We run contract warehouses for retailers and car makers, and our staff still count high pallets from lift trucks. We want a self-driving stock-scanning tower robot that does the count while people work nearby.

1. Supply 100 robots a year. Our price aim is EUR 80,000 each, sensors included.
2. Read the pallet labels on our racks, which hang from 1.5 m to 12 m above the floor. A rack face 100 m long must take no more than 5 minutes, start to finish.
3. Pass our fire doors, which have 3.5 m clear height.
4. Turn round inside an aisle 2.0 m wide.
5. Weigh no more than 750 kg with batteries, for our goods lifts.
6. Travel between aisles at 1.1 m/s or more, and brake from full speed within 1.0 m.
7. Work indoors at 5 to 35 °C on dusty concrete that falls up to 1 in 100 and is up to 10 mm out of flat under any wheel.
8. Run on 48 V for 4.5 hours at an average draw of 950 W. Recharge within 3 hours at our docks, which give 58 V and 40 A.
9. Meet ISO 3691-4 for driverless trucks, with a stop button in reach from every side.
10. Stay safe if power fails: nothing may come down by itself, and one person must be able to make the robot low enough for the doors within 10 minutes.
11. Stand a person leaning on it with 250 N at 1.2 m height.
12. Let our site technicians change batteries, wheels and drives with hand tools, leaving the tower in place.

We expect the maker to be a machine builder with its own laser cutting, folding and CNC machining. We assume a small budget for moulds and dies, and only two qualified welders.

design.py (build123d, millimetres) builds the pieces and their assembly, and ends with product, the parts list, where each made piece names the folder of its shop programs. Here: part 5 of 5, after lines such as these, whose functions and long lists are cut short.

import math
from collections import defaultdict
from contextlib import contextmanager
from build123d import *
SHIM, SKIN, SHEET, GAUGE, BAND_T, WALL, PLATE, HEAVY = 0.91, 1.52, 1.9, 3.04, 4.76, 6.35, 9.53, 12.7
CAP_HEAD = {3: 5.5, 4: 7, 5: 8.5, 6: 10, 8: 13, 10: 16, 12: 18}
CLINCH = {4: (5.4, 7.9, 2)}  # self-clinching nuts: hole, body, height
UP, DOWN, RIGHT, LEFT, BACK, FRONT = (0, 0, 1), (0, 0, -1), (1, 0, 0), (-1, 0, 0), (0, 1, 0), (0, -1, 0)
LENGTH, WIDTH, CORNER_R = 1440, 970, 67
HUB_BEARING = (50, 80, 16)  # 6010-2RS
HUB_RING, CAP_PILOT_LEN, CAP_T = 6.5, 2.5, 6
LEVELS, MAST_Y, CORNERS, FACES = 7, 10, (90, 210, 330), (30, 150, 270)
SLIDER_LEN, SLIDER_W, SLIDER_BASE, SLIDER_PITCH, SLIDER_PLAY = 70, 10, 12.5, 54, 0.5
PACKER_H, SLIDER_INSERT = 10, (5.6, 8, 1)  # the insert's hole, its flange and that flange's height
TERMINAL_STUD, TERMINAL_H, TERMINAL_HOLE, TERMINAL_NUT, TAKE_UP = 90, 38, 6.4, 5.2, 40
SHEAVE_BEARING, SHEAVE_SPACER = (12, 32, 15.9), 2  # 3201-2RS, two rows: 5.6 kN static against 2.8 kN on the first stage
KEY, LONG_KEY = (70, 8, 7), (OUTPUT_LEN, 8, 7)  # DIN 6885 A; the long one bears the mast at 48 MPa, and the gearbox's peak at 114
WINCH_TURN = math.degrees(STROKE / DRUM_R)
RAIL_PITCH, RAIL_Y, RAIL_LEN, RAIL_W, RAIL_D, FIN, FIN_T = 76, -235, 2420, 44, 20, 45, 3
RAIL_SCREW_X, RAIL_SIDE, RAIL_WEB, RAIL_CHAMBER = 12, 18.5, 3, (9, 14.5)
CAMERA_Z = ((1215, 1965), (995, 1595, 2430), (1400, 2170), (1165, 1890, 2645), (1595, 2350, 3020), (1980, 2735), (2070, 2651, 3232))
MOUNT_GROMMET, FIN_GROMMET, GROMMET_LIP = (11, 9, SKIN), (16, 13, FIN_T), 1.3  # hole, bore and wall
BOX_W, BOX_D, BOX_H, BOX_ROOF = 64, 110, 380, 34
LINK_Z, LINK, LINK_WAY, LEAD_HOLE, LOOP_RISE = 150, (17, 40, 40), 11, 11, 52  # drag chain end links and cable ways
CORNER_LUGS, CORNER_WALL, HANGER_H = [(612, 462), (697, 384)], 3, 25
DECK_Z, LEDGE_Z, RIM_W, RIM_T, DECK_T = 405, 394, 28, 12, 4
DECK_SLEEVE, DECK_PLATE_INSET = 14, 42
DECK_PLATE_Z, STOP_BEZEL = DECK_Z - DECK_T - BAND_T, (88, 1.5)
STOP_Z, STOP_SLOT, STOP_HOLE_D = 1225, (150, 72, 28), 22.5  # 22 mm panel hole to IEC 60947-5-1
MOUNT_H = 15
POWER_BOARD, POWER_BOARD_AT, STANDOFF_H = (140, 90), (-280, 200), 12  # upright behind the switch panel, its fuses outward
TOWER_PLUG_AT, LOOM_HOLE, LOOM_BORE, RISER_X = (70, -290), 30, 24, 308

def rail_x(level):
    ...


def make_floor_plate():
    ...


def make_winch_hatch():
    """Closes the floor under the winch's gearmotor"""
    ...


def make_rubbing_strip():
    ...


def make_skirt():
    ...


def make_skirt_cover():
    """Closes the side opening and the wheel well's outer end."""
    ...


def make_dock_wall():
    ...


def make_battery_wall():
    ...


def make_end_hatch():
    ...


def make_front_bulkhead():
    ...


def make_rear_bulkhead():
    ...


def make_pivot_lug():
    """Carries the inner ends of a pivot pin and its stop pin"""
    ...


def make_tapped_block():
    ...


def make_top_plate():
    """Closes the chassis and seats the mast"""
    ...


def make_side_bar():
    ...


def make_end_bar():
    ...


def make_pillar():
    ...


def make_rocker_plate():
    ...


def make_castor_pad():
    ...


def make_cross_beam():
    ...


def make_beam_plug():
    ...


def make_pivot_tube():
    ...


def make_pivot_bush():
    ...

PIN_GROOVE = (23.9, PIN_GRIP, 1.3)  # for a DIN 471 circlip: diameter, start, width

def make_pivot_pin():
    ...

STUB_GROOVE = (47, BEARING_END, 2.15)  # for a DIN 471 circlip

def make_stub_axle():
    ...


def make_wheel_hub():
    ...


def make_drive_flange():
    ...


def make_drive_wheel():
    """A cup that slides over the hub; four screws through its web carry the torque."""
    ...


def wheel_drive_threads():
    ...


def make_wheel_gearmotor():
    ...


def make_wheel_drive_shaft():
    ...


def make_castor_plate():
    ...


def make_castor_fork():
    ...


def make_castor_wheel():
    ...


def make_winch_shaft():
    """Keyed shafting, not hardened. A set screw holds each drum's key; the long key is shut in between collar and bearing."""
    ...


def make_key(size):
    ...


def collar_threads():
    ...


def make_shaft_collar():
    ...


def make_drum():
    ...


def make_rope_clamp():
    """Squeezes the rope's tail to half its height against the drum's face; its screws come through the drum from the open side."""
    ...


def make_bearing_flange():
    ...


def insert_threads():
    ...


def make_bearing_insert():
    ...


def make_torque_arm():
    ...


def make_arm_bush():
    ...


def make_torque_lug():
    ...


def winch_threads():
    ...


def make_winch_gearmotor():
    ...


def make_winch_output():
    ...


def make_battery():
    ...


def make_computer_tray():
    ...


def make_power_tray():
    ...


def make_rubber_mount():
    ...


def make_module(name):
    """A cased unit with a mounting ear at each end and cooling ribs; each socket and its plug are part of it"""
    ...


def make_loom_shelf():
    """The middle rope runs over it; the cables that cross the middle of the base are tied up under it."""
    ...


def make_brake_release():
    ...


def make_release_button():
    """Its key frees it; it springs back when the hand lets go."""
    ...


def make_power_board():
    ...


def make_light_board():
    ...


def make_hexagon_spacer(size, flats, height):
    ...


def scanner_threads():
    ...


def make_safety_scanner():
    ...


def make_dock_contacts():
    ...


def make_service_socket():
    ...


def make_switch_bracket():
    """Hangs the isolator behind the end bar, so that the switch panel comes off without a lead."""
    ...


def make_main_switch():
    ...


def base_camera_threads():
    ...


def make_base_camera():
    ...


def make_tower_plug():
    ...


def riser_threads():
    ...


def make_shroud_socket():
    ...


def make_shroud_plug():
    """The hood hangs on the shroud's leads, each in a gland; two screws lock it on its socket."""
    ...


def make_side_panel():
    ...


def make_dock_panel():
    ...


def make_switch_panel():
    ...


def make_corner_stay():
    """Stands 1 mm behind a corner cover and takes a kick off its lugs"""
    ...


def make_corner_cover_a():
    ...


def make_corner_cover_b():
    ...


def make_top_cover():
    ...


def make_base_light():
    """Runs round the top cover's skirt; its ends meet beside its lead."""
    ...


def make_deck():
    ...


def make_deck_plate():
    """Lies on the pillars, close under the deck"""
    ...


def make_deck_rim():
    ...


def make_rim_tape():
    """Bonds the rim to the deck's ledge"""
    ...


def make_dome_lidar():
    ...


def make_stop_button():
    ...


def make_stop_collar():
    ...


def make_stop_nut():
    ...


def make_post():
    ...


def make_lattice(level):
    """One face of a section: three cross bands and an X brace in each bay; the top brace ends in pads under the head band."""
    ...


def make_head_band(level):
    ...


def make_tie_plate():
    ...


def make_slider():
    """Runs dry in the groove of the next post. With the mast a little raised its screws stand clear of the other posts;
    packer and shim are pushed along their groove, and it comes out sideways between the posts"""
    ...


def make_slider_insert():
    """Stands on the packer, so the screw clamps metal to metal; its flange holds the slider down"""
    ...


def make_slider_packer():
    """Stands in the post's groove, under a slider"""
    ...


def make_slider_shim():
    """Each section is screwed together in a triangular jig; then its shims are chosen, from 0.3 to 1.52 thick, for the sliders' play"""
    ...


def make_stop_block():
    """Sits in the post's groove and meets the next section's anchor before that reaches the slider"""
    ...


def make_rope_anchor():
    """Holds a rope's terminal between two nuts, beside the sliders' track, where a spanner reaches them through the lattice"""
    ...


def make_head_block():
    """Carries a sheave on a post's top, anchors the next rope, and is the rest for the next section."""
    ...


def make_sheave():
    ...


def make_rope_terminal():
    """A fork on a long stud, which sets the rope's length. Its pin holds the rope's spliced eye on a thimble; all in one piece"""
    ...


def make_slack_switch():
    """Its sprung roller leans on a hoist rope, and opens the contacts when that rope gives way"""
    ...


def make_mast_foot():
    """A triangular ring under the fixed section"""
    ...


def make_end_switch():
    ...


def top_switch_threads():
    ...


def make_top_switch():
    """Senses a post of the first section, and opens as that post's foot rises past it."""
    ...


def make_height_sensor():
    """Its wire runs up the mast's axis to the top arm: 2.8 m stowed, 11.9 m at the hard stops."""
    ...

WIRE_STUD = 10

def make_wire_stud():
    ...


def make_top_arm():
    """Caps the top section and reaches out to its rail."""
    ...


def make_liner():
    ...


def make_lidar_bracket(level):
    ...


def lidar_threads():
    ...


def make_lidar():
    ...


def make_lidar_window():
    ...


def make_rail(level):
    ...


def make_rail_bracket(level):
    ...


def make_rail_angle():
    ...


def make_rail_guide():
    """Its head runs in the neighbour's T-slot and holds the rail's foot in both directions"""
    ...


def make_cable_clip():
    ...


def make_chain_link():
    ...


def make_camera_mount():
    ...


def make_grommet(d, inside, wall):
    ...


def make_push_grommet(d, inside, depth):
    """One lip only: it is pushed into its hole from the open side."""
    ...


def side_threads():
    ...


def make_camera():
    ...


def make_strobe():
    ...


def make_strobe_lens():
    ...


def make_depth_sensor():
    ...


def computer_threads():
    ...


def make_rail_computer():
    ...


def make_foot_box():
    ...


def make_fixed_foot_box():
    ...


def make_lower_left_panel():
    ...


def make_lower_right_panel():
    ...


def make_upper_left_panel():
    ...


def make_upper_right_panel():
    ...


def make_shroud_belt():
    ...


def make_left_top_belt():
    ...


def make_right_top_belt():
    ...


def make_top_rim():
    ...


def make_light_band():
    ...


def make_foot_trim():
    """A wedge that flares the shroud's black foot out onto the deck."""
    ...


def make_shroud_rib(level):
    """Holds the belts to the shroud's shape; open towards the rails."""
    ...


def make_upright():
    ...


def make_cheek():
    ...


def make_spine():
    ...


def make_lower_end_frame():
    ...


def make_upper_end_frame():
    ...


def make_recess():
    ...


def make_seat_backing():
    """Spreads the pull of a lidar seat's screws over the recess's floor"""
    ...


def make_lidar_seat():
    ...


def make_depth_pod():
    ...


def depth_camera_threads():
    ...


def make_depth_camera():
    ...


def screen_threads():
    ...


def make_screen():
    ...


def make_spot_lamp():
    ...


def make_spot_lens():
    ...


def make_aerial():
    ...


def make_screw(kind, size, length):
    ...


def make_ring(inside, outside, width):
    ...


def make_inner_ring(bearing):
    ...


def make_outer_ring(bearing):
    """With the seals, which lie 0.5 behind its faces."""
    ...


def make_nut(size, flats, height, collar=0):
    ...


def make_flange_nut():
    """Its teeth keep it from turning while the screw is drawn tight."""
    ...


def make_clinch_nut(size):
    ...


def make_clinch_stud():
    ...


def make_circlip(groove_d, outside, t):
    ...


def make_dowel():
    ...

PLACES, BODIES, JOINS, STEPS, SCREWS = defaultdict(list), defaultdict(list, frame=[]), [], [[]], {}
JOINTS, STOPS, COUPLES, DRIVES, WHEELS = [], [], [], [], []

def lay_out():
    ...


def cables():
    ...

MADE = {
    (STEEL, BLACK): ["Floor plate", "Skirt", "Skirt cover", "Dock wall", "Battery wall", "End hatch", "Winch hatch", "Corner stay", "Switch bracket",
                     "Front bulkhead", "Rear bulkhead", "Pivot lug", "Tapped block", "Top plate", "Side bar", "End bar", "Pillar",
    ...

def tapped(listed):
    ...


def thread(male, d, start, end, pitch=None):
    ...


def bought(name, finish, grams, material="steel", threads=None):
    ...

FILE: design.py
def pieces():
    wheel_drive = "servo gearmotor 48 V 400 W with brake, encoder and planetary gearbox 25:1"
    winch_drive = "servo gearmotor 48 V 750 W with brake, absolute encoder, planetary stage 4:1 and self-locking worm gearbox 80:1"
    castor_name, lidar_name = "swivel castor 125 x 45, polyurethane, 400 kg", "3D lidar 32 lines 24 V 10 W"
    strobe, spot = "LED strobe 24 V 4 W with capacitor store and trigger input, 200 W in the flash", "blue LED spot lamp 24 V 5 W"
    flange_unit, draw_wire = "flange bearing unit UCF206", "draw-wire encoder 15 m, two channels, 24 V 2 W"
    connector = "modular heavy-duty connector size 16B with screw locking, cable glands, and inserts for Ethernet, coax and 24 V 10 A"
    return {
        **{name: {"folder": name.lower().replace(" ", "_"), "material": material, "finish": finish}
           for (material, finish), names in MADE.items() for name in names},
        **SCREWS,
        **{f"Clinch nut M{size}": {"bought": f"CLINCH M{size}"} for size in CLINCH},
        "Recess stud": {"bought": "STUD M3x10"},
        "Recess nut": {"bought": "ISO10511 M3"},
        "Terminal nut": {"bought": "ISO4032 M6"},
        "Flange nut": bought("serrated flange nut DIN 6923 M10", "zinc steel", 12, threads=thread(False, 10, 0, 10)),
        "Wheel gearmotor": bought(wheel_drive, "blackened steel", 4450, threads=tapped(wheel_drive_threads())),
        "Wheel drive shaft": bought(wheel_drive, "steel", 250),
        "Winch gearmotor": bought(winch_drive, "#3d5a80 paint", 13500, "aluminium", tapped(winch_threads())),
        "Winch output": bought(winch_drive, "steel", 1800),
        "Drive wheel": bought("bolt-on drive wheel 200 x 50, polyurethane 92 Shore A on an aluminium centre, 500 kg", "#5a4636 plastic", 2100, "aluminium"),
        "Hub ring": bought("bearing locating ring 80 x 72 x 6.5", "steel", 46),
        "Winch shaft": bought("keyed shafting C45, 30 h9 x 690, keyway DIN 6885 8 x 4", "steel", 3660),
        "Shaft collar": bought("shaft collar DIN 705 A 30", "zinc steel", 110, threads=tapped(collar_threads())),
        "Castor plate": bought(castor_name, "zinc steel", 900),
        "Castor fork": bought(castor_name, "zinc steel", 1000),
        "Castor wheel": bought(castor_name, "#5a4636 plastic", 1300, "polyurethane"),
        "Hub bearing inner ring": bought("ball bearing 6010-2RS", "steel", 100),
        "Hub bearing outer ring": bought("ball bearing 6010-2RS", "steel", 160),
        "Bearing flange": bought(flange_unit, "#3d5a80 paint", 790, "cast iron"),
        "Bearing insert": bought(flange_unit, "steel", 310, threads=tapped(insert_threads())),
        "Arm bush": bought("rubber-metal bush 10 x 25 x 17", "black rubber", 25),
        "Sheave bearing inner ring": bought("ball bearing 3201-2RS", "steel", 19),
        "Sheave bearing outer ring": bought("ball bearing 3201-2RS", "steel", 39),
        "Pin circlip": {**bought("circlip DIN 471 25 x 1.2", "blackened steel", 2, "spring steel"), "flexible": True},
        "Hub circlip": {**bought("circlip DIN 471 50 x 2", "blackened steel", 10, "spring steel"), "flexible": True},
        "Key": bought("parallel key DIN 6885 A 8 x 7 x 70", "steel", 30),
        "Long key": bought("parallel key DIN 6885 A 8 x 7 x 125", "steel", 54),
        "Dowel": {"bought": "ISO2338 12x20"},
        "Cover hanger": bought("hexagon spacer M5 x 25", "zinc steel", 11, threads=thread(True, 5, 0, -8) + thread(False, 5, HANGER_H, HANGER_H - 10)),
        "Sheave spacer": bought("spacer ring 12 x 18 x 2", "steel", 2),
        "Deck sleeve": bought("spacer ring 8 x 14 x 4", "zinc steel", 3),
        "Rope terminal": bought("threaded fork terminal M6 x 90 with pin, and thimble for 4 mm rope, 8 kN", "stainless steel", 34,
                                threads=thread(True, 6, 0, -TERMINAL_STUD)),
        "Slider insert": bought("flanged press-in insert M4 x 12.5, knurled", "brass", 1.7, "brass", thread(False, 4, 0, SLIDER_BASE + SLIDER_INSERT[2])),
        "Slack switch": bought("safety position switch with sprung roller lever, two contacts 24 V", "#e07a1c plastic", 45, "PBT"),
        "Rubber mount": bought("anti-vibration mount 20 x 15, M6", "black rubber", 18, threads=thread(True, 6, 0, -8) + thread(False, 6, MOUNT_H, MOUNT_H - 9)),
        "Board spacer": bought("hexagon spacer M3 x 12", "brass", 3, "brass", thread(True, 3, 0, -6) + thread(False, 3, STANDOFF_H, STANDOFF_H - 8)),
        "Battery": bought("LiFePO4 battery 51.2 V 32 Ah with 60 A fuse and a management board with charge gauge, thermistors and CAN",
                          "#2b4a6b plastic", 15200, "ABS"),
        "Main computer": bought("fanless industrial computer 24 V 60 W with radio and inertial sensor", "aluminium", 2600, "aluminium"),
        "Network switch": bought("managed Ethernet switch 24 V 12 W", "#30343a paint", 700, "aluminium"),
        "Safety controller": bought("two-channel safety controller 24 V 6 W with speed monitor, tilt sensor and accelerometer", "#e5b800 plastic", 500, "PC"),
        "Servo drive": bought("servo drive 48 V 20 A, 60 A peak, with 24 V logic supply, safe stop and brake output", "#30343a paint", 450, "aluminium"),
        "Converter": bought("DC-DC converter 48 V to 24 V 360 W", "aluminium", 600, "aluminium"),
        "Contactor": bought("twin contactor unit 48 V 150 A with pre-charge, CAN shunt, tower relay switched over CAN, low-voltage cut-off, charger diode, "
                            "fuses of 50, 50, 10 and 10 A, and 24 V coils", "black plastic", 1100, "PA6"),
        "Brake release": bought("brake release box with 24 V battery and three button inputs", "black plastic", 400, "ABS"),
        "Release button": bought("key-locked push button 22 mm, spring return, 24 V 3 A", "black plastic", 50, "PA6", thread(True, 22, 0, -20, 1.5)),
        "Service socket": bought("panel charging socket 58 V 40 A with two pilot contacts and cap", "black plastic", 90, "PA6"),
        "Shroud socket": bought(connector, "#55585c paint", 230, "aluminium", tapped(riser_threads())),
        "Shroud plug": bought(connector, "#55585c paint", 330, "aluminium"),
        "Main switch": bought("battery isolator switch 48 V 150 A", "black plastic", 250, "PA6"),
        "Dock contacts": bought("sprung docking contact block 58 V 40 A, four pins", "black plastic", 900, "PA6"),
        "Tower plug": bought("heavy-duty plug and socket 48 V 16 A with Ethernet insert",
                             "#55585c paint", 350, "aluminium"),
        "Safety scanner": bought("safety laser scanner 24 V 4 W", "black plastic", 670, "PC", tapped(scanner_threads())),
        "Dome lidar": bought("hemispherical 3D lidar 24 V 13 W", "black plastic", 920, "aluminium"),
        "Base camera": bought("wide-angle Ethernet camera 24 V 3 W", "black plastic", 80, "aluminium", tapped(base_camera_threads())),
        "Lidar": bought(lidar_name, "aluminium", 700, "aluminium", tapped(lidar_threads())),
        "Lidar window": bought(lidar_name, "#141c38 plastic", 90, "PC"),
        "Depth camera": bought("stereo depth camera with Ethernet, 24 V 4 W", "#101014 plastic", 72, "aluminium", tapped(depth_camera_threads())),
        "Depth sensor": bought("time-of-flight 3D camera 24 V 6 W", "black plastic", 320, "aluminium"),
        "Touch screen": bought("touch panel 19 inch 24 V 20 W", "#0c0c10 plastic", 2200, "aluminium", tapped(screen_threads())),
        "Stop button": bought("emergency stop switch 22 mm, two breaking contacts 24 V 3 A", "#c8201c plastic", 45, "PA6", thread(True, 22, 0, -20, 1.5)),
        "Stop collar": bought("emergency stop collar 22 mm", "#f0c410 plastic", 10, "PA6"),
        "Stop bezel": bought("round backing plate 88 mm for 22 mm buttons", "black plastic", 10, "PA6"),
        "Stop button nut": bought("lock nut M22 x 1.5", "black plastic", 3, "PA6", thread(False, 22, 0, -6, 1.5)),
        "Spot lamp": bought(spot, "black paint", 260, "aluminium", thread(False, 6, 0, 11)),
        "Spot lens": bought(spot, "#2a3cff plastic", 8, "PC"),
        "Light band": bought("side-bending LED strip 24 V 8 W, 14 mm, self-adhesive", "#fff1dc plastic", 50, "silicone"),
        "Base light band": bought("side-bending LED strip 24 V 24 W, 14 mm, self-adhesive", "#fbfbf0 plastic", 220, "silicone"),
        "Foot trim": bought("wedge profile 18 x 11, self-adhesive", "black rubber", 200, "rubber"),
        "Rim tape": bought("double-sided acrylic foam tape 6 x 1.5", "grey rubber", 26, "foam"),
        "Aerial": bought("whip aerial 2.4 and 5 GHz, M6 stud", "black plastic", 70, "ABS", thread(True, 6, 0, -8)),
        "End switch": bought("inductive end switch 24 V", "#e07a1c plastic", 130, "PBT"),
        "Top switch": bought("inductive proximity sensor 24 V, 15 mm on aluminium", "#e07a1c plastic", 35, "PBT", tapped(top_switch_threads())),
        "Height sensor": bought(draw_wire, "aluminium", 2000, "aluminium"),
        "Wire stud": bought(draw_wire, "stainless steel", 6, threads=thread(True, 5, 0, WIRE_STUD)),
        "Camera": bought("machine vision camera 24 V 3 W with C-mount lens", "#18181c paint", 190, "aluminium", tapped(side_threads())),
        "Strobe": bought(strobe, "#18181c paint", 110, "aluminium", tapped(side_threads())),
        "Strobe lens": bought(strobe, "#a9a9b4 plastic", 8, "PC"),
        "Rail computer": bought("embedded vision computer 48 V 15 W with 16 A loop-through plugs, its own fuse, and 24 V outputs, trigger and input",
                                "#b4b2bc paint", 750, "aluminium", tapped(computer_threads())),
        "Mount grommet": bought("slit grommet 11 x 9 for 1.5 mm sheet", "black rubber", 0.2, "rubber"),
        "Fin grommet": bought("open grommet 16 x 13 for 3 mm sheet", "black rubber", 0.8, "rubber"),
        "Lead grommet": bought("slit push-in grommet 11 x 9", "black rubber", 0.2, "rubber"),
        "Stay grommet": bought("open grommet 30 x 24 for 5 mm plate", "black rubber", 2, "rubber"),
        "Backing grommet": bought("push-in grommet 30 x 24 x 3", "black rubber", 1, "rubber"),
        "Plate grommet": bought("push-in grommet 30 x 24 x 12", "black rubber", 4, "rubber"),
        "Beam plug": bought("ribbed end plug for square tube 60 x 60 x 4", "black plastic", 19, "HDPE"),
        "Chain end link": bought("drag chain end link 40 x 17", "black plastic", 26, "PA6"),
    }


def copies(name, part):
    return [place * part for place in PLACES[name]]


if __name__ == "__main__":
    lay_out()
    assembly = Compound(children=[
        *copies("Floor plate", make_floor_plate()),  # Floor plate
        *copies("Front bulkhead", make_front_bulkhead()),  # Front bulkhead
        *copies("Rear bulkhead", make_rear_bulkhead()),  # Rear bulkhead
        *copies("Pivot lug", make_pivot_lug()),  # Pivot lug
        *copies("Torque lug", make_torque_lug()),  # Torque lug
        *copies("Dock wall", make_dock_wall()),  # Dock wall
        *copies("Battery wall", make_battery_wall()),  # Battery wall
        *copies("Skirt", make_skirt()),  # Skirt
        *copies("Tapped block", make_tapped_block()),  # Tapped block
        *copies("Corner stay", make_corner_stay()),  # Corner stay
        *copies("Winch hatch", make_winch_hatch()),  # Winch hatch
        *copies("Sunk screw M4x12", make_screw("sunk", 4, 12)),  # Sunk screw M4x12
        *copies("Rubbing strip", make_rubbing_strip()),  # Rubbing strip
        *copies("Sunk screw M4x16", make_screw("sunk", 4, 16)),  # Sunk screw M4x16
        *copies("Stay grommet", make_grommet(LOOM_HOLE, LOOM_BORE, BAND_T)),  # Stay grommet
        *copies("Safety scanner", make_safety_scanner()),  # Safety scanner
        *copies("Cap screw M5x14", make_screw("cap", 5, 14)),  # Cap screw M5x14
        *copies("Rocker plate", make_rocker_plate()),  # Rocker plate
        *copies("Pivot tube", make_pivot_tube()),  # Pivot tube
        *copies("Castor pad", make_castor_pad()),  # Castor pad
        *copies("Pivot bush", make_pivot_bush()),  # Pivot bush
        *copies("Castor plate", make_castor_plate()),  # Castor plate
        *copies("Castor fork", make_castor_fork()),  # Castor fork
        *copies("Castor wheel", make_castor_wheel()),  # Castor wheel
        *copies("Cap screw M10x20", make_screw("cap", 10, 20)),  # Cap screw M10x20
        *copies("Wheel gearmotor", make_wheel_gearmotor()),  # Wheel gearmotor
        *copies("Wheel drive shaft", make_wheel_drive_shaft()),  # Wheel drive shaft
        *copies("Stub axle", make_stub_axle()),  # Stub axle
        *copies("Cap screw M6x30", make_screw("cap", 6, 30)),  # Cap screw M6x30
        *copies("Wheel hub", make_wheel_hub()),  # Wheel hub
        *copies("Hub bearing inner ring", make_inner_ring(HUB_BEARING)),  # Hub bearing inner ring
        *copies("Hub bearing outer ring", make_outer_ring(HUB_BEARING)),  # Hub bearing outer ring
        *copies("Hub circlip", make_circlip(STUB_GROOVE[0], 56, 2)),  # Hub circlip
        *copies("Hub ring", make_ring(72, HUB_BEARING[1] - 0.2, HUB_RING)),  # Hub ring
        *copies("Drive flange", make_drive_flange()),  # Drive flange
        *copies("Pivot pin", make_pivot_pin()),  # Pivot pin
        *copies("Pin circlip", make_circlip(PIN_GROOVE[0], 30, 1.2)),  # Pin circlip
        *copies("Drive wheel", make_drive_wheel()),  # Drive wheel
        *copies("Cap screw M8x25", make_screw("cap", 8, 25)),  # Cap screw M8x25
        *copies("Cross beam", make_cross_beam()),  # Cross beam
        *copies("Beam plug", make_beam_plug()),  # Beam plug
        *copies("Rubber mount", make_rubber_mount()),  # Rubber mount
        *copies("Computer tray", make_computer_tray()),  # Computer tray
        *copies("Main computer", make_module("Main computer")),  # Main computer
        *copies("Button screw M4x8", make_screw("button", 4, 8)),  # Button screw M4x8
        *copies("Network switch", make_module("Network switch")),  # Network switch
        *copies("Safety controller", make_module("Safety controller")),  # Safety controller
        *copies("Button screw M6x12", make_screw("button", 6, 12)),  # Button screw M6x12
        *copies("Power tray", make_power_tray()),  # Power tray
        *copies("Servo drive", make_module("Servo drive")),  # Servo drive
        *copies("Converter", make_module("Converter")),  # Converter
        *copies("Contactor", make_module("Contactor")),  # Contactor
        *copies("Board spacer", make_hexagon_spacer(3, 5.5, STANDOFF_H)),  # Board spacer
        *copies("Power board", make_power_board()),  # Power board
        *copies("Button screw M3x6", make_screw("button", 3, 6)),  # Button screw M3x6
        *copies("Winch shaft", make_winch_shaft()),  # Winch shaft
        *copies("Long key", make_key(LONG_KEY)),  # Long key
        *copies("Winch gearmotor", make_winch_gearmotor()),  # Winch gearmotor
        *copies("Winch output", make_winch_output()),  # Winch output
        *copies("Torque arm", make_torque_arm()),  # Torque arm
        *copies("Arm bush", make_arm_bush()),  # Arm bush
        *copies("Sunk screw M8x25", make_screw("sunk", 8, 25)),  # Sunk screw M8x25
        *copies("Shaft collar", make_shaft_collar()),  # Shaft collar
        *copies("Set screw M8x8", make_screw("set", 8, 8)),  # Set screw M8x8
        *copies("Key", make_key(KEY)),  # Key
        *copies("Drum", make_drum()),  # Drum
        *copies("Rope clamp", make_rope_clamp()),  # Rope clamp
        *copies("Cap screw M6x70", make_screw("cap", 6, 70)),  # Cap screw M6x70
        *copies("Set screw M6x8", make_screw("set", 6, 8)),  # Set screw M6x8
        *copies("Set screw M6x12", make_screw("set", 6, 12)),  # Set screw M6x12
        *copies("Bearing flange", make_bearing_flange()),  # Bearing flange
        *copies("Bearing insert", make_bearing_insert()),  # Bearing insert
        *copies("Flange nut", make_flange_nut()),  # Flange nut
        *copies("Cap screw M10x30", make_screw("cap", 10, 30)),  # Cap screw M10x30
        *copies("Loom shelf", make_loom_shelf()),  # Loom shelf
        *copies("Button screw M5x8", make_screw("button", 5, 8)),  # Button screw M5x8
        *copies("Battery", make_battery()),  # Battery
        *copies("Cap screw M8x16", make_screw("cap", 8, 16)),  # Cap screw M8x16
        *copies("Top plate", make_top_plate()),  # Top plate
        *copies("Side bar", make_side_bar()),  # Side bar
        *copies("End bar", make_end_bar()),  # End bar
        *copies("Pillar", make_pillar()),  # Pillar
        *copies("Dowel", make_dowel()),  # Dowel
        *copies("Shroud socket", make_shroud_socket()),  # Shroud socket
        *copies("Plate grommet", make_push_grommet(LOOM_HOLE, LOOM_BORE, 12)),  # Plate grommet
        *copies("Head block", make_head_block()),  # Head block
        *copies("Low screw M10x25", make_screw("low", 10, 25)),  # Low screw M10x25
        *copies("Sheave spacer", make_ring(SHEAVE_BEARING[0] + 0.1, CAP_HEAD[12], SHEAVE_SPACER)),  # Sheave spacer
        *copies("Sheave", make_sheave()),  # Sheave
        *copies("Sheave bearing inner ring", make_inner_ring(SHEAVE_BEARING)),  # Sheave bearing inner ring
        *copies("Sheave bearing outer ring", make_outer_ring(SHEAVE_BEARING)),  # Sheave bearing outer ring
        *copies("Low screw M12x30", make_screw("low", 12, 30)),  # Low screw M12x30
        *copies("Base camera", make_base_camera()),  # Base camera
        *copies("Sunk screw M3x10", make_screw("sunk", 3, 10)),  # Sunk screw M3x10
        *copies("Cover hanger", make_hexagon_spacer(5, 8, HANGER_H)),  # Cover hanger
        *copies("Corner cover A", make_corner_cover_a()),  # Corner cover A
        *copies("Corner cover B", make_corner_cover_b()),  # Corner cover B
        *copies("Button screw M5x10", make_screw("button", 5, 10)),  # Button screw M5x10
        *copies("Sunk screw M10x30", make_screw("sunk", 10, 30)),  # Sunk screw M10x30
        *copies("Dock contacts", make_dock_contacts()),  # Dock contacts
        *copies("Cap screw M6x12", make_screw("cap", 6, 12)),  # Cap screw M6x12
        *copies("Service socket", make_service_socket()),  # Service socket
        *copies("Cap screw M4x10", make_screw("cap", 4, 10)),  # Cap screw M4x10
        *copies("Brake release", make_brake_release()),  # Brake release
        *copies("Release button", make_release_button()),  # Release button
        *copies("Switch bracket", make_switch_bracket()),  # Switch bracket
        *copies("Sunk screw M5x12", make_screw("sunk", 5, 12)),  # Sunk screw M5x12
        *copies("End hatch", make_end_hatch()),  # End hatch
        *copies("Skirt cover", make_skirt_cover()),  # Skirt cover
        *copies("Side panel", make_side_panel()),  # Side panel
        *copies("Dock panel", make_dock_panel()),  # Dock panel
        *copies("Switch panel", make_switch_panel()),  # Switch panel
        *copies("Main switch", make_main_switch()),  # Main switch
        *copies("Button screw M3x8", make_screw("button", 3, 8)),  # Button screw M3x8
        *copies("Top cover", make_top_cover()),  # Top cover
        *copies("Base light band", make_base_light()),  # Base light band
        *copies("Stop bezel", make_ring(STOP_HOLE_D, *STOP_BEZEL)),  # Stop bezel
        *copies("Stop collar", make_stop_collar()),  # Stop collar
        *copies("Stop button", make_stop_button()),  # Stop button
        *copies("Stop button nut", make_stop_nut()),  # Stop button nut
        *copies("Button screw M5x12", make_screw("button", 5, 12)),  # Button screw M5x12
        *copies("Dome lidar", make_dome_lidar()),  # Dome lidar
        *copies("Cap screw M5x20", make_screw("cap", 5, 20)),  # Cap screw M5x20
        *copies("Height sensor", make_height_sensor()),  # Height sensor
        *copies("Cap screw M5x12", make_screw("cap", 5, 12)),  # Cap screw M5x12
        *copies("Tower plug", make_tower_plug()),  # Tower plug
        *copies("Post", make_post()),  # Post
        *copies("Slider shim", make_slider_shim()),  # Slider shim
        *copies("Slider packer", make_slider_packer()),  # Slider packer
        *copies("Slider", make_slider()),  # Slider
        *copies("Slider insert", make_slider_insert()),  # Slider insert
        *copies("Sunk screw M4x40", make_screw("sunk", 4, 40)),  # Sunk screw M4x40
        *copies("Stop block", make_stop_block()),  # Stop block
        *copies("Cap screw M5x35", make_screw("cap", 5, 35)),  # Cap screw M5x35
        *copies("Slack switch", make_slack_switch()),  # Slack switch
        *copies("Cap screw M4x25", make_screw("cap", 4, 25)),  # Cap screw M4x25
        *copies("Lattice 0", make_lattice(0)),  # Lattice 0
        *copies("Button screw M5x16", make_screw("button", 5, 16)),  # Button screw M5x16
        *copies("Head band 0", make_head_band(0)),  # Head band 0
        *copies("Button screw M5x20", make_screw("button", 5, 20)),  # Button screw M5x20
        *copies("Liner", make_liner()),  # Liner
        *copies("Button screw M3x5", make_screw("button", 3, 5)),  # Button screw M3x5
        *copies("Rope anchor", make_rope_anchor()),  # Rope anchor
        *copies("Sunk screw M10x40", make_screw("sunk", 10, 40)),  # Sunk screw M10x40
        *copies("Terminal nut", make_nut(6, 10, TERMINAL_NUT)),  # Terminal nut
        *copies("Rope terminal", make_rope_terminal()),  # Rope terminal
        *copies("Lattice 1", make_lattice(1)),  # Lattice 1
        *copies("Head band 1", make_head_band(1)),  # Head band 1
        *copies("Lattice 2", make_lattice(2)),  # Lattice 2
        *copies("Head band 2", make_head_band(2)),  # Head band 2
        *copies("Lattice 3", make_lattice(3)),  # Lattice 3
        *copies("Head band 3", make_head_band(3)),  # Head band 3
        *copies("Lattice 4", make_lattice(4)),  # Lattice 4
        *copies("Head band 4", make_head_band(4)),  # Head band 4
        *copies("Lattice 5", make_lattice(5)),  # Lattice 5
        *copies("Head band 5", make_head_band(5)),  # Head band 5
        *copies("Tie plate", make_tie_plate()),  # Tie plate
        *copies("Head band 6", make_head_band(6)),  # Head band 6
        *copies("Top switch", make_top_switch()),  # Top switch
        *copies("Button screw M4x12", make_screw("button", 4, 12)),  # Button screw M4x12
        *copies("Mast foot", make_mast_foot()),  # Mast foot
        *copies("End switch", make_end_switch()),  # End switch
        *copies("Low screw M10x35", make_screw("low", 10, 35)),  # Low screw M10x35
        *copies("Top arm", make_top_arm()),  # Top arm
        *copies("Wire stud", make_wire_stud()),  # Wire stud
        *copies("Cap screw M10x25", make_screw("cap", 10, 25)),  # Cap screw M10x25
        *copies("Lidar bracket 3", make_lidar_bracket(3)),  # Lidar bracket 3
        *copies("Lidar", make_lidar()),  # Lidar
        *copies("Lidar window", make_lidar_window()),  # Lidar window
        *copies("Button screw M4x10", make_screw("button", 4, 10)),  # Button screw M4x10
        *copies("Lidar bracket 5", make_lidar_bracket(5)),  # Lidar bracket 5
        *copies("Rail angle", make_rail_angle()),  # Rail angle
        *copies("Rail bracket 5", make_rail_bracket(5)),  # Rail bracket 5
        *copies("Rail bracket 4", make_rail_bracket(4)),  # Rail bracket 4
        *copies("Rail bracket 3", make_rail_bracket(3)),  # Rail bracket 3
        *copies("Rail bracket 2", make_rail_bracket(2)),  # Rail bracket 2
        *copies("Rail bracket 1", make_rail_bracket(1)),  # Rail bracket 1
        *copies("Rail bracket 0", make_rail_bracket(0)),  # Rail bracket 0
        *copies("Rail 0", make_rail(0)),  # Rail 0
        *copies("Lead grommet", make_push_grommet(LEAD_HOLE, LEAD_HOLE - 2, RAIL_WEB)),  # Lead grommet
        *copies("Camera mount", make_camera_mount()),  # Camera mount
        *copies("Button screw M4x6", make_screw("button", 4, 6)),  # Button screw M4x6
        *copies("Mount grommet", make_grommet(*MOUNT_GROMMET)),  # Mount grommet
        *copies("Camera", make_camera()),  # Camera
        *copies("Strobe", make_strobe()),  # Strobe
        *copies("Strobe lens", make_strobe_lens()),  # Strobe lens

        *copies("Depth sensor", make_depth_sensor()),  # Depth sensor
        *copies("Fin grommet", make_grommet(*FIN_GROMMET)),  # Fin grommet
        *copies("Cable clip", make_cable_clip()),  # Cable clip
        *copies("Chain end link", make_chain_link()),  # Chain end link
        *copies("Cap screw M3x16", make_screw("cap", 3, 16)),  # Cap screw M3x16
        *copies("Rail computer", make_rail_computer()),  # Rail computer
        *copies("Light board", make_light_board()),  # Light board
        *copies("Fixed foot box", make_fixed_foot_box()),  # Fixed foot box
        *copies("Rail 1", make_rail(1)),  # Rail 1
        *copies("Foot box", make_foot_box()),  # Foot box
        *copies("Rail guide", make_rail_guide()),  # Rail guide
        *copies("Cap screw M4x16", make_screw("cap", 4, 16)),  # Cap screw M4x16
        *copies("Rail 2", make_rail(2)),  # Rail 2
        *copies("Rail 3", make_rail(3)),  # Rail 3
        *copies("Rail 4", make_rail(4)),  # Rail 4
        *copies("Rail 5", make_rail(5)),  # Rail 5
        *copies("Rail 6", make_rail(6)),  # Rail 6
        *copies("Deck plate", make_deck_plate()),  # Deck plate
        *copies("Deck", make_deck()),  # Deck
        *copies("Rim tape", make_rim_tape()),  # Rim tape
        *copies("Deck rim", make_deck_rim()),  # Deck rim
        *copies("Deck sleeve", make_ring(8.4, DECK_SLEEVE - 0.1, DECK_T)),  # Deck sleeve
        *copies("Foot rib", make_shroud_rib(0)),  # Foot rib
        *copies("Upright", make_upright()),  # Upright
        *copies("Middle rib", make_shroud_rib(1)),  # Middle rib
        *copies("Top rib", make_shroud_rib(2)),  # Top rib
        *copies("Spine", make_spine()),  # Spine
        *copies("Clinch nut M4", make_clinch_nut(4)),  # Clinch nut M4
        *copies("Shroud belt", make_shroud_belt()),  # Shroud belt
        *copies("Left top belt", make_left_top_belt()),  # Left top belt
        *copies("Lower end frame", make_lower_end_frame()),  # Lower end frame
        *copies("Upper end frame", make_upper_end_frame()),  # Upper end frame
        *copies("Recess stud", make_clinch_stud()),  # Recess stud
        *copies("Cheek", make_cheek()),  # Cheek
        *copies("Right top belt", make_right_top_belt()),  # Right top belt
        *copies("Foot trim", make_foot_trim()),  # Foot trim
        *copies("Recess", make_recess()),  # Recess
        *copies("Recess nut", make_nut(3, 5.5, 2.4, 1.6)),  # Recess nut
        *copies("Lidar seat", make_lidar_seat()),  # Lidar seat
        *copies("Seat backing", make_seat_backing()),  # Seat backing
        *copies("Backing grommet", make_push_grommet(LOOM_HOLE, LOOM_BORE, 3)),  # Backing grommet
        *copies("Tapping screw 4.2x16", make_screw("tapping", 4.2, 16)),  # Tapping screw 4.2x16
        *copies("Depth pod", make_depth_pod()),  # Depth pod
        *copies("Depth camera", make_depth_camera()),  # Depth camera
        *copies("Cap screw M3x8", make_screw("cap", 3, 8)),  # Cap screw M3x8
        *copies("Spot lamp", make_spot_lamp()),  # Spot lamp
        *copies("Spot lens", make_spot_lens()),  # Spot lens
        *copies("Cap screw M6x16", make_screw("cap", 6, 16)),  # Cap screw M6x16
        *copies("Touch screen", make_screen()),  # Touch screen
        *copies("Aerial", make_aerial()),  # Aerial
        *copies("Cap screw M8x30", make_screw("cap", 8, 30)),  # Cap screw M8x30
        *copies("Shroud plug", make_shroud_plug()),  # Shroud plug
        *copies("Top rim", make_top_rim()),  # Top rim
        *copies("Light band", make_light_band()),  # Light band
        *copies("Lower left panel", make_lower_left_panel()),  # Lower left panel
        *copies("Upper left panel", make_upper_left_panel()),  # Upper left panel
        *copies("Lower right panel", make_lower_right_panel()),  # Lower right panel
        *copies("Upper right panel", make_upper_right_panel()),  # Upper right panel
    ])

    product = {
        "name": "Warehouse stock-scanning tower robot",
        "yearly": 100,
        "pieces": pieces(),
        "bodies": BODIES,
        "joins": JOINS,
        "joints": JOINTS,
        "stops": STOPS,
        "couples": COUPLES,
        "drives": DRIVES,
        "rolls": {"along": list(RIGHT), "wheels": WHEELS},
        "tools": [{"on": "Camera-18", "at": [rail_x(LEVELS - 1), RAIL_Y - BOX_D, CAMERA_Z[-1][-1]], "payload_kg": 0}],  # it carries no goods
        "cables": cables(),
        "order": STEPS[0],
        "show": [
            {"move": {"roll": 600}, "seconds": 1.5},
            {"move": {"winch": WINCH_TURN}, "seconds": 2.5},
            {"light": True, "seconds": 0.5},
            {"move": {"roll": 1600}, "seconds": 2},
            {"move": {"winch": 0}, "seconds": 2},
        ],
        "spec": {"grams": 600000, "size": [LENGTH, WIDTH, None], "volts": 48, "watts": 950, "run_hours": 4.5},
    }
